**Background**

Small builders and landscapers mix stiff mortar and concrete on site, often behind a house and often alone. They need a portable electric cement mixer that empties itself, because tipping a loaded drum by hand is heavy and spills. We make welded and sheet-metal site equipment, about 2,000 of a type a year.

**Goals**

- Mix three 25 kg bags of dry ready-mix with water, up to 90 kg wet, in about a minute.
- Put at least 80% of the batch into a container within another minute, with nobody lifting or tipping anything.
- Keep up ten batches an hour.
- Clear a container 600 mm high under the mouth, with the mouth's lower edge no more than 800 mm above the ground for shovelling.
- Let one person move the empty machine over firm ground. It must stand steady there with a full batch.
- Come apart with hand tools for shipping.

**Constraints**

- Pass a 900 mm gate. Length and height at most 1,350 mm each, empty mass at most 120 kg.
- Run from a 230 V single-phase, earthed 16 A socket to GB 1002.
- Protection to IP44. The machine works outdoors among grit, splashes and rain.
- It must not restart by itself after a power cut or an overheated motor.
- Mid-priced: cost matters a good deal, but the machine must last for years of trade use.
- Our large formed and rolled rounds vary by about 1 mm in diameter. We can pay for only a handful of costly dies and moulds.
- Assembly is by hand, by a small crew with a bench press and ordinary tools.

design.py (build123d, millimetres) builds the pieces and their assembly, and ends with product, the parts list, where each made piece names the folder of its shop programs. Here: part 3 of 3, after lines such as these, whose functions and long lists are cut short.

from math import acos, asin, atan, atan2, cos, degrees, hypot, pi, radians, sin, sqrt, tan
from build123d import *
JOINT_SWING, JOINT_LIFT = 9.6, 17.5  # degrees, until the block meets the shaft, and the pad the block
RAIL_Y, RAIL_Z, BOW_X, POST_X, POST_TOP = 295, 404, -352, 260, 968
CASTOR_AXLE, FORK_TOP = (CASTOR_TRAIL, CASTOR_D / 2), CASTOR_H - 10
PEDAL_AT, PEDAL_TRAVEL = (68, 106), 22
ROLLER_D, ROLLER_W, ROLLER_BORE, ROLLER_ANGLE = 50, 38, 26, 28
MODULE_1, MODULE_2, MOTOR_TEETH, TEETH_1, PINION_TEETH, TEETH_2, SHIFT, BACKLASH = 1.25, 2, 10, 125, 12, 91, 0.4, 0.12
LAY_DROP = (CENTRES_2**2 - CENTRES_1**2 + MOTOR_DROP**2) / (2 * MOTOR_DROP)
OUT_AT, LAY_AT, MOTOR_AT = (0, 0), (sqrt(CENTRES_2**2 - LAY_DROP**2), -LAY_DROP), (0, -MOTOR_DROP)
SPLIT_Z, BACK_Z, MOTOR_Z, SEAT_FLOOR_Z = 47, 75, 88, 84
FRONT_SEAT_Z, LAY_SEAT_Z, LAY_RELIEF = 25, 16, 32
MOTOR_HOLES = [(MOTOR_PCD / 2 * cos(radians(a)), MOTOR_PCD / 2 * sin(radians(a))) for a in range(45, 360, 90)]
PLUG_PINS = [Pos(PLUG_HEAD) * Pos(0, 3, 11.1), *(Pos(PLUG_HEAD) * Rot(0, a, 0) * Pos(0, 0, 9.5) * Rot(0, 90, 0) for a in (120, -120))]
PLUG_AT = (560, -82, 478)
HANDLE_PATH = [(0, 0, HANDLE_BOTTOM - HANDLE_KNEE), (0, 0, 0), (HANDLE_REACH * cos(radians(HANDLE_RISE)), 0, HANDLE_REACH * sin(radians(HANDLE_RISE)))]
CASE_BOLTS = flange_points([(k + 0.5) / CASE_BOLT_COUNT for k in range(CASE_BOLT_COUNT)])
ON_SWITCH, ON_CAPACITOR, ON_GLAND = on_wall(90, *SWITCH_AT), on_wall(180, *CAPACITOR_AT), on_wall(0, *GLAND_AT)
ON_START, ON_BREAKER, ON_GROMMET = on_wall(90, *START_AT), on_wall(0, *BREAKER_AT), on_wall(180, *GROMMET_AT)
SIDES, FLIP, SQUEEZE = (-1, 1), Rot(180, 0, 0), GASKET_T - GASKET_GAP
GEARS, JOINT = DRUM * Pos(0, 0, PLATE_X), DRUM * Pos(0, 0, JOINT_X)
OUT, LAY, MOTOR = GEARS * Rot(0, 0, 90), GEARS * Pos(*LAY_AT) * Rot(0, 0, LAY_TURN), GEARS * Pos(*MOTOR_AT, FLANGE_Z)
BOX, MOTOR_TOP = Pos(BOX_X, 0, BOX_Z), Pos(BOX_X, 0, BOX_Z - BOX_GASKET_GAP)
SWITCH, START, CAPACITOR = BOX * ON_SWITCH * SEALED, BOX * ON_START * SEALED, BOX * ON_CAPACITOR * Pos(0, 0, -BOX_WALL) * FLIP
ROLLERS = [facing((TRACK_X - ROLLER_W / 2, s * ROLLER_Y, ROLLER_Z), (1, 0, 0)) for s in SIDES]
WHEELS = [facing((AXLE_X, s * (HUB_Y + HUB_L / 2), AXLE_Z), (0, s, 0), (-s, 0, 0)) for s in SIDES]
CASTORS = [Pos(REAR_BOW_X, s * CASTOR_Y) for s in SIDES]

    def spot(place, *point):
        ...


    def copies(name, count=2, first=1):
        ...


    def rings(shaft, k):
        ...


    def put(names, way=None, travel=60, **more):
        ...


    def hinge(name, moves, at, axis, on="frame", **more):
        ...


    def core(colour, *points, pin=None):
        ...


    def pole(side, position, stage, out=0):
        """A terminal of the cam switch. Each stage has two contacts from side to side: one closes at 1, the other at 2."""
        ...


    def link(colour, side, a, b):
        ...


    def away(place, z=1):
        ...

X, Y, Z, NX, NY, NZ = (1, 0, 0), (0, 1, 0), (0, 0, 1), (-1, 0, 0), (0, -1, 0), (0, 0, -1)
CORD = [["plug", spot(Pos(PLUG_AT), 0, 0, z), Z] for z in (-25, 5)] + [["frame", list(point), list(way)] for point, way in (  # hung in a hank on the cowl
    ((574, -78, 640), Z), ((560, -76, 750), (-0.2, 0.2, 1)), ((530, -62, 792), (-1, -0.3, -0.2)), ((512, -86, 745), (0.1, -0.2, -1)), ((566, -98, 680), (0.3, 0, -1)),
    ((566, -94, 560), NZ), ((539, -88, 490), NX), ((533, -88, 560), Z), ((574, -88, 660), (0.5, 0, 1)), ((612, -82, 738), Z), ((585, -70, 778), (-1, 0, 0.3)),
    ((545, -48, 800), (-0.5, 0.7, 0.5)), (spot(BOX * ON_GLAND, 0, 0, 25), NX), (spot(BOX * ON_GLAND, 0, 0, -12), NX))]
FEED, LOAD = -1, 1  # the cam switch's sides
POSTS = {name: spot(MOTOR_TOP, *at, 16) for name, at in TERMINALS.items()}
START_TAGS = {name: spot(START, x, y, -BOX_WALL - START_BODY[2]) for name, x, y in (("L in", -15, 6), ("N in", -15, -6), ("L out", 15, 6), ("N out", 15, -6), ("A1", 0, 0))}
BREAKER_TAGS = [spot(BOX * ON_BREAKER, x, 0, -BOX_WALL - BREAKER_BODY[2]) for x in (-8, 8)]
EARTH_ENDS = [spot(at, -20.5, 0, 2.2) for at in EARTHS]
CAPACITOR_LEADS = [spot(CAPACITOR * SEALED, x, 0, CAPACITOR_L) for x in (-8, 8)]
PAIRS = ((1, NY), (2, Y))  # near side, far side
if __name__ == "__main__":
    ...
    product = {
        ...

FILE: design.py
        # Also: the rings' ends are butt-welded, U-bolts 1 to 4 clamp the two frames together, and the trunnion, motor
        # and box screws are set with threadlocker; these are not listed
        "joins": [
            *[[a, b, "weld"] for b, names in {  # all MIG
                "Lower frame-1": [*copies("Axle lug"), *copies("Foot plate"), *copies("Foot gusset")],
                "Axle-1": copies("Axle lug"), "Foot plate-1": ["Foot gusset-1"], "Foot plate-2": ["Foot gusset-2"],
                "Upper frame-1": [*copies("Brace"), "Drive plate-1", "Cross member-1"],
                "Roller beam-1": copies("Roller cheek", 4),
                "Barrel-1": ["Front shell-1", "Rear shell-1", "Track ring-1", "Stiffening ring-1", *copies("Barrel blade")],
                "Front shell-1": ["Collar-1", *copies("Discharge blade")], "Collar-1": ["Lip ring-1", *copies("Discharge blade")],
                "Rear shell-1": ["Pad-1", *copies("Rear blade")], "Pad-1": copies("Joint lug")}.items() for a in names],
            *[[a, b, "press"] for b, names in {
                "Upper frame-1": copies("Post cap"), "Lower frame-1": copies("Leg plug"), "Handle-1": ["Grip-1"], "Handle-2": ["Grip-2"],
                "Roller-1": copies("Roller bearing outer"), "Roller-2": copies("Roller bearing outer", 2, 3),
                "Output shaft-1": ["Output wheel-1", "Drum bearing inner-1", "Output bearing inner-1"], "Pinion shaft-1": ["First wheel-1", *copies("Pinion bearing inner")],
                "Gear case-1": ["Oil seal-1", *copies("Dowel")]}.items() for a in names],
            ["Lid seal-1", "Box lid-1", "glue"], ["Warning label-1", "Box lid-1", "glue"],
            *[[f"Handle-{(k + 1) // 2}", f"U-bolt-{k + 4}", "clamp"] for k in (1, 2, 3, 4)],
        ],
        "joints": [
            hinge("motor", "rotor", spot(MOTOR, 0, 0, 0), X),
            hinge("pinion shaft", "pinion shaft", spot(LAY, 0, 0, SPLIT_Z), X),
            hinge("drum", "output shaft", spot(OUT, 0, 0, FRONT_SEAT_Z), X),
            # The universal joint lets the drum's weight lie on the rollers; it swings sideways only when lifted off them
            hinge("cross bolt", "joint block", spot(JOINT, 0, 0, 0), Z, "output shaft", range=[-JOINT_SWING, JOINT_SWING], after={"trunnions": 6}),
            hinge("trunnions", "drum", spot(JOINT, 0, 0, 0), Y, "joint block", range=[0, JOINT_LIFT]),
            hinge("switch", "knob", spot(SWITCH, 0, 0, 0), away(ON_SWITCH), range=[-60, 60], holds_by=["Switch knob-1", "Reversing switch-1"]),
            {"name": "hanging plug", "type": "ball", "on": "frame", "moves": "plug", "at": list(PLUG_AT), "axis": Z, "slack": True},
            *[joint for k in (1, 2) for joint in (
                hinge(f"roller {k}", f"roller {k}", spot(ROLLERS[k - 1], 0, 0, ROLLER_W / 2), X),
                hinge(f"wheel {k}", f"wheel {k}", spot(WHEELS[k - 1], 0, 0, 0), Y),
                hinge(f"swivel {k}", f"castor {k}", spot(CASTORS[k - 1], 0, 0, FORK_TOP), Z),
                hinge(f"castor wheel {k}", f"castor wheel {k}", spot(CASTORS[k - 1], CASTOR_AXLE[0], 0, CASTOR_AXLE[1]), Y, f"castor {k}"),
                hinge(f"brake {k}", f"pedal {k}", spot(CASTORS[k - 1], PEDAL_AT[0], 0, PEDAL_AT[1]), Y, f"castor {k}", range=[0, PEDAL_TRAVEL], holds_by=[f"Castor pedal-{k}", f"Castor fork-{k}"]))],
        ],
        "stops": [*[{"joint": f"brake {k}", "at": PEDAL_TRAVEL, "between": [f"Castor pedal-{k}", f"Castor tyre-{k}"]} for k in (1, 2)],
                  {"joint": "trunnions", "at": 0, "between": ["Track ring-1", "Roller-1"]}, {"joint": "trunnions", "at": JOINT_LIFT, "between": ["Pad-1", "Joint block-1"]},
                  *[{"joint": "cross bolt", "at": s * JOINT_SWING, "between": ["Joint block-1", "Output shaft-1"]} for s in SIDES]],
        "couples": [
            {"follows": "pinion shaft", "drive": "motor", "ratio": -MOTOR_TEETH / TEETH_1, "between": ["First wheel-1", "Motor rotor-1"]},
            {"follows": "drum", "drive": "pinion shaft", "ratio": -PINION_TEETH / TEETH_2, "between": ["Output wheel-1", "Pinion shaft-1"]},
            *[{"follows": f"roller {k}", "drive": "drum", "between": [f"Roller-{k}", "Track ring-1"], "friction": True} for k in (1, 2)],  # idlers, pressed by the drum's weight
        ],
        "rolls": {"along": X, "wheels": [[f"{joint} {k}", f"{name}-{k}"] for joint, name in (("wheel", "Tyre"), ("castor wheel", "Castor tyre")) for k in (1, 2)]},
        "cables": [
            {"d": 8, "finish": "black rubber", "through": CORD},
            # Earth: to the motor, on to the gearbox and the frame
            core("green", spot(BOX, 52, -10, 20), spot(BOX, 46, 14, 18), spot(BOX, 14, 19, 10), EARTH_ENDS[0], pin=PLUG_PINS[0]),
            core("green", EARTH_ENDS[0], spot(BOX, 6, 12, 10), spot(BOX, -10, 4, 9), spot(BOX, -56, 8, 6), *(spot(BOX * ON_GROMMET, 0, 0, z) for z in (-12, -5, 2, 7)), (330, 80, 820), EARTH_ENDS[1]),
            core("green", EARTH_ENDS[1], (326, 120, 832), (315, 172, 850), (272, 180, 858), EARTH_ENDS[2]),
            # Supply: live through the breaker, both cores through the start switch, on to the cam switch
            core("brown", spot(BOX, 40, -40, 26), spot(BOX, 18, -36, 42), BREAKER_TAGS[0], pin=PLUG_PINS[1]),
            core("brown", BREAKER_TAGS[1], spot(BOX, 20, -14, 48), spot(BOX, 42, 0, 46), START_TAGS["L in"]),
            core("blue", spot(BOX, 48, -4, 29), START_TAGS["N in"], pin=PLUG_PINS[2]),
            core("brown", START_TAGS["L out"], spot(BOX, 12, 2, 46), spot(BOX, 4, 24, 50), pole(FEED, 1, 1)),
            core("blue", START_TAGS["N out"], spot(BOX, 10, 2, 32), spot(BOX, 2, 12, 40), pole(FEED, 1, 2)),
            # The release coil, from N out to A1, gets its live through the thermal cut-out: a trip drops the start switch, and it stays off
            core("white", START_TAGS["A1"], spot(BOX, 33, -1, 33), POSTS["T1"]),
            core("brown", POSTS["T2"], spot(BOX, 28, -7, 27), spot(BOX, 2, 6, 24), pole(FEED, 2, 2)),
            # Links, put on before the cam switch is fitted. Stages 0, 1, 2 pass live, live, neutral at 1, and live, neutral, live at 2
            link("brown", FEED, (1, 1), (1, 0)), link("brown", FEED, (1, 0), (2, 0)), link("brown", FEED, (2, 0), (2, 2)), link("blue", FEED, (1, 2), (2, 1)),
            *[link("black", LOAD, (1, stage), (2, stage)) for stage in range(3)],
            # The run winding lies between stage 0 and neutral
            core("black", pole(LOAD, 2, 0), spot(BOX, -66, 26, 18), spot(BOX, -60, -2, 18), spot(BOX, -25, -5, 18), spot(BOX, 12, -5, 22), POSTS["U1"]),
            core("blue", POSTS["U2"], spot(BOX, 17, -4, 24), spot(BOX, 4, 20, 22), pole(FEED, 2, 1)),
            # The auxiliary winding and the capacitor lie between stages 1 and 2, which change places
            core("red", pole(LOAD, 2, 1), spot(BOX, -62, 18, 22), spot(BOX, -56, 1, 22), spot(BOX, 0, 0, 21), POSTS["Z1"]),
            core("red", pole(LOAD, 2, 2), spot(BOX, -58, 8, 24), spot(BOX, -50, -2, 34), spot(BOX, 6, -8, 40), spot(BOX, 14, -22, 32), CAPACITOR_LEADS[1]),
            core("red", CAPACITOR_LEADS[0], spot(BOX, 14, -38, 26), spot(BOX, 14, -24, 21), POSTS["Z2"]),
        ],
        "order": [
            put("Lower frame-1"),
            put(copies("Foot plate"), NZ), put(copies("Foot gusset"), (-0.5, 0, 1)), put("Axle-1", X),
            *[put(f"Axle lug-{k}", way, 100) for k, way in PAIRS],
            *[step for k, way in PAIRS for step in (
                put(f"Wheel washer-{2 * k - 1}", way, 100), put([f"Wheel centre-{k}", f"Wheel hub-{k}", f"Tyre-{k}"], way, 100), put(f"Wheel washer-{2 * k}", way),
                put(f"Axle split pin-{k}", Z, 130), put([f"Castor {part}-{k}" for part in ("plate", "fork", "wheel", "tyre", "pedal")], NZ))],
            *[put([f"Castor bolt-{k}" for k in pair], path=[[0, 0, -24], [0, s * 60, 0]]) for s, pairs in zip(SIDES, ([(1, 3), (5, 7)], [(2, 4), (6, 8)])) for pair in pairs],
            put(copies("Castor nut", 8), Z, 15),
            {"group": "upper frame", "steps": [put("Upper frame-1"), put(copies("Brace"), (-1, 0, 1)), put("Cross member-1", Z), put("Drive plate-1", NX),
                                               *[put(f"U-bolt-{2 * k}", way, 90, turn={"at": [0, way[1] * RAIL_Y, RAIL_Z], "axis": X, "angle": -90 * way[1]}) for k, way in PAIRS]]},
            put("@upper frame", Z, 100),
            put(["U-bolt-1", "U-bolt-3"], Z, 90), put(copies("Saddle", 4), NZ, 25), put(copies("Clamp nut", 8), NZ, 20),
            put(copies("Handle"), X), put(copies("U-bolt", 4, 5), X, 90), put(copies("Saddle", 4, 5), NX, 25), put(copies("Clamp nut", 8, 9), NX, 25),
            put(copies("Grip"), Vector(HANDLE_PATH[2]).normalized(), 120), put(copies("Post cap"), Z, 30), put(copies("Leg plug"), NZ, 20),
            # Wheels and bearings are pressed on at the bench, with the shaft on the anvil; the two shafts are laid in mesh and slide into the case together
            {"group": "output shaft", "steps": [put("Output shaft-1"), put("Output key-1", Z, 10), put("Output wheel-1", X), put(rings("Drum", 1), NX, 80), put(rings("Output", 1), X, 20)]},
            {"group": "pinion shaft", "steps": [put("Pinion shaft-1"), put("Pinion key-1", Plane(LAY).x_dir, 10), put("First wheel-1", X),
                                                put(rings("Pinion", 1), NX, 20), put(rings("Pinion", 2), X, 20)]},
            {"group": "gears", "steps": [put("@output shaft"), put("@pinion shaft", Vector(0, *LAY_AT).normalized(), 90)]},
            {"group": "drive", "steps": [
                put("Gear case-1"), put(copies("Dowel"), X, 30), put("@gears", X, 130), put("Oil seal-1", NX), put("Gasket-1", X), put("Gear cover-1", X), put(copies("Case screw", len(CASE_BOLTS)), NX, 70),
                *[put(f"Case nut-{k + 1}", path=[[10, 0, 0], [0, x, y + LAY_DROP]]) for k, (x, y) in enumerate(CASE_BOLTS)],
                put("Motor gasket-1", X), put(["Motor housing-1", "Motor cowl-1", "Motor rotor-1", "Motor terminals-1"], X),
                *[put(f"Motor screw-{k}", path=[[16.5, 0, 0], [0, 2 * x, 0]]) for k, (x, _) in enumerate(MOTOR_HOLES, 1)],
                put("Plug ring-2", NX, 30), put("Oil plug-2", NX, 30), put(["Plug ring-1", "Plug ring-3"], X, 15), put(["Oil plug-1", "Breather-1"], X, 15)]},
            put("@drive", X), put(copies("Drive lock washer", 4), NX, 25), put(copies("Drive bolt", 4), NX, 25),
            put("Box gasket-1", Z, 80), put("Switch box-1", Z, 80), put(copies("Box screw", 4), Z, 70), put("Grommet-1", away(ON_GROMMET), 8),
            *[put(f"Earth {part}-{k}", way, 70) for k, way in enumerate((Z, X, X), 1) for part in ("terminal", "washer", "screw")],
            put(["Start switch-1", "Start gasket-1"], away(ON_START), 45), put(copies("Start screw"), away(ON_START), 15), put(copies("Start nut"), path=[away(ON_START, -8), [0, 0, 40]]),
            put("Reversing switch-1", Z, 70), put(["Switch plate-1", "Switch gasket-1"], away(ON_SWITCH), 20), put(copies("Switch screw", 4), away(ON_SWITCH), 20), put("Switch knob-1", away(ON_SWITCH), 20),
            put("Capacitor seal-1", Z, 70), put("Capacitor-1", path=[away(ON_CAPACITOR, -12), [0, 0, 70]]), put("Capacitor nut-1", path=[away(ON_CAPACITOR, 8.5), [0, -80, 0]]),
            put("Cable gland-1", away(ON_GLAND), 15), put("Gland nut-1", path=[away(ON_GLAND, -7), [0, 0, 60]]),
            put("Circuit breaker-1", path=[away(ON_BREAKER, -13), [0, 0, 40]]), put("Breaker nut-1", away(ON_BREAKER), 15), put("Breaker boot-1", away(ON_BREAKER), 15),
            put(["Mains plug-1", *copies("Mains plug contact", 3)], NZ),
            {"group": "lid", "steps": [put("Box lid-1"), put("Lid seal-1", NZ, 10), put("Warning label-1", Z, 10)]}, put("@lid", Z, 20), put(copies("Lid screw", 4), Z, 20),
            put("Rain hood-1", Z, 80), put(copies("Hood lock washer"), X, 20), put(copies("Hood screw"), X, 20),
            {"group": "roller beam", "steps": [put("Roller beam-1"), put(copies("Roller cheek", 4), Z)]},
            *[{"group": f"roller {k}", "steps": [put(f"Roller-{k}"), put(rings("Roller", 2 * k - 1), NX, 20), put(f"Roller spacer-{k}", X, 40), put(rings("Roller", 2 * k), X, 20)]} for k in (1, 2)],
            put(copies("Levelling bolt"), NZ, 120), put(copies("Levelling nut"), Z, 120), put(copies("Levelling nut", 2, 3), Z), put("@roller beam", Z), put(copies("Levelling nut", 2, 5), Z),
            put("@roller 1", Z), put("@roller 2", Z), put(copies("Roller collar", 4), Z, 40), put(copies("Roller bolt"), NX, 85), put(copies("Roller nut"), X, 25),
            {"group": "front shell", "steps": [put("Front shell-1"), put("Collar-1", NX), put("Lip ring-1", NX), put(copies("Discharge blade"), X, 250)]},
            {"group": "rear shell", "steps": [put("Rear shell-1"), put("Pad-1", X), put(copies("Joint lug"), X), put(copies("Rear blade"), NX, 200)]},
            {"group": "drum", "steps": [put("Barrel-1"), put("Track ring-1", NX, 100), put("Stiffening ring-1", X, 120), put(copies("Barrel blade"), X, 300),
                                        put("@rear shell", X), put("@front shell", NX), put("Joint block-1", X), put("Trunnion screw-1", NY, 40), put("Trunnion screw-2", Y, 40)]},
            put("@drum", path=[[-34, 0, 0], [0, 0, 500]]), put("Cross washer-1", Z, 20), put("Cross bolt-1", Z, 90), put("Cross washer-2", NZ, 25), put("Cross nut-1", NZ, 25),
        ],
        "show": [{"move": {"roll": -250}, "seconds": 0.8}, {"move": {"brake 1": PEDAL_TRAVEL, "brake 2": PEDAL_TRAVEL, "switch": 60}, "seconds": 0.5},
                 {"move": {"motor": 360 * TEETH_1 * TEETH_2 / (MOTOR_TEETH * PINION_TEETH)}, "seconds": 2.2, "steady": True}, {"move": {"switch": -60}, "seconds": 0.5}, {"move": {"motor": 0}, "seconds": 2.2, "steady": True}],
        "carries": [{"on": ["Barrel-1"], "newtons": 1000}],  # a batch of 100 kg
        "spec": {"volts": 230, "watts": 1500, "ip": 44, "size": [1195, 795, 1195], "grams": 103000,
                 "loads": [{"joint": "drum", "newton_metres": 620}, {"in": "Gear cover-1", "bar": 0.3}, {"in": "Gear case-1", "bar": 0.3}]},
    }
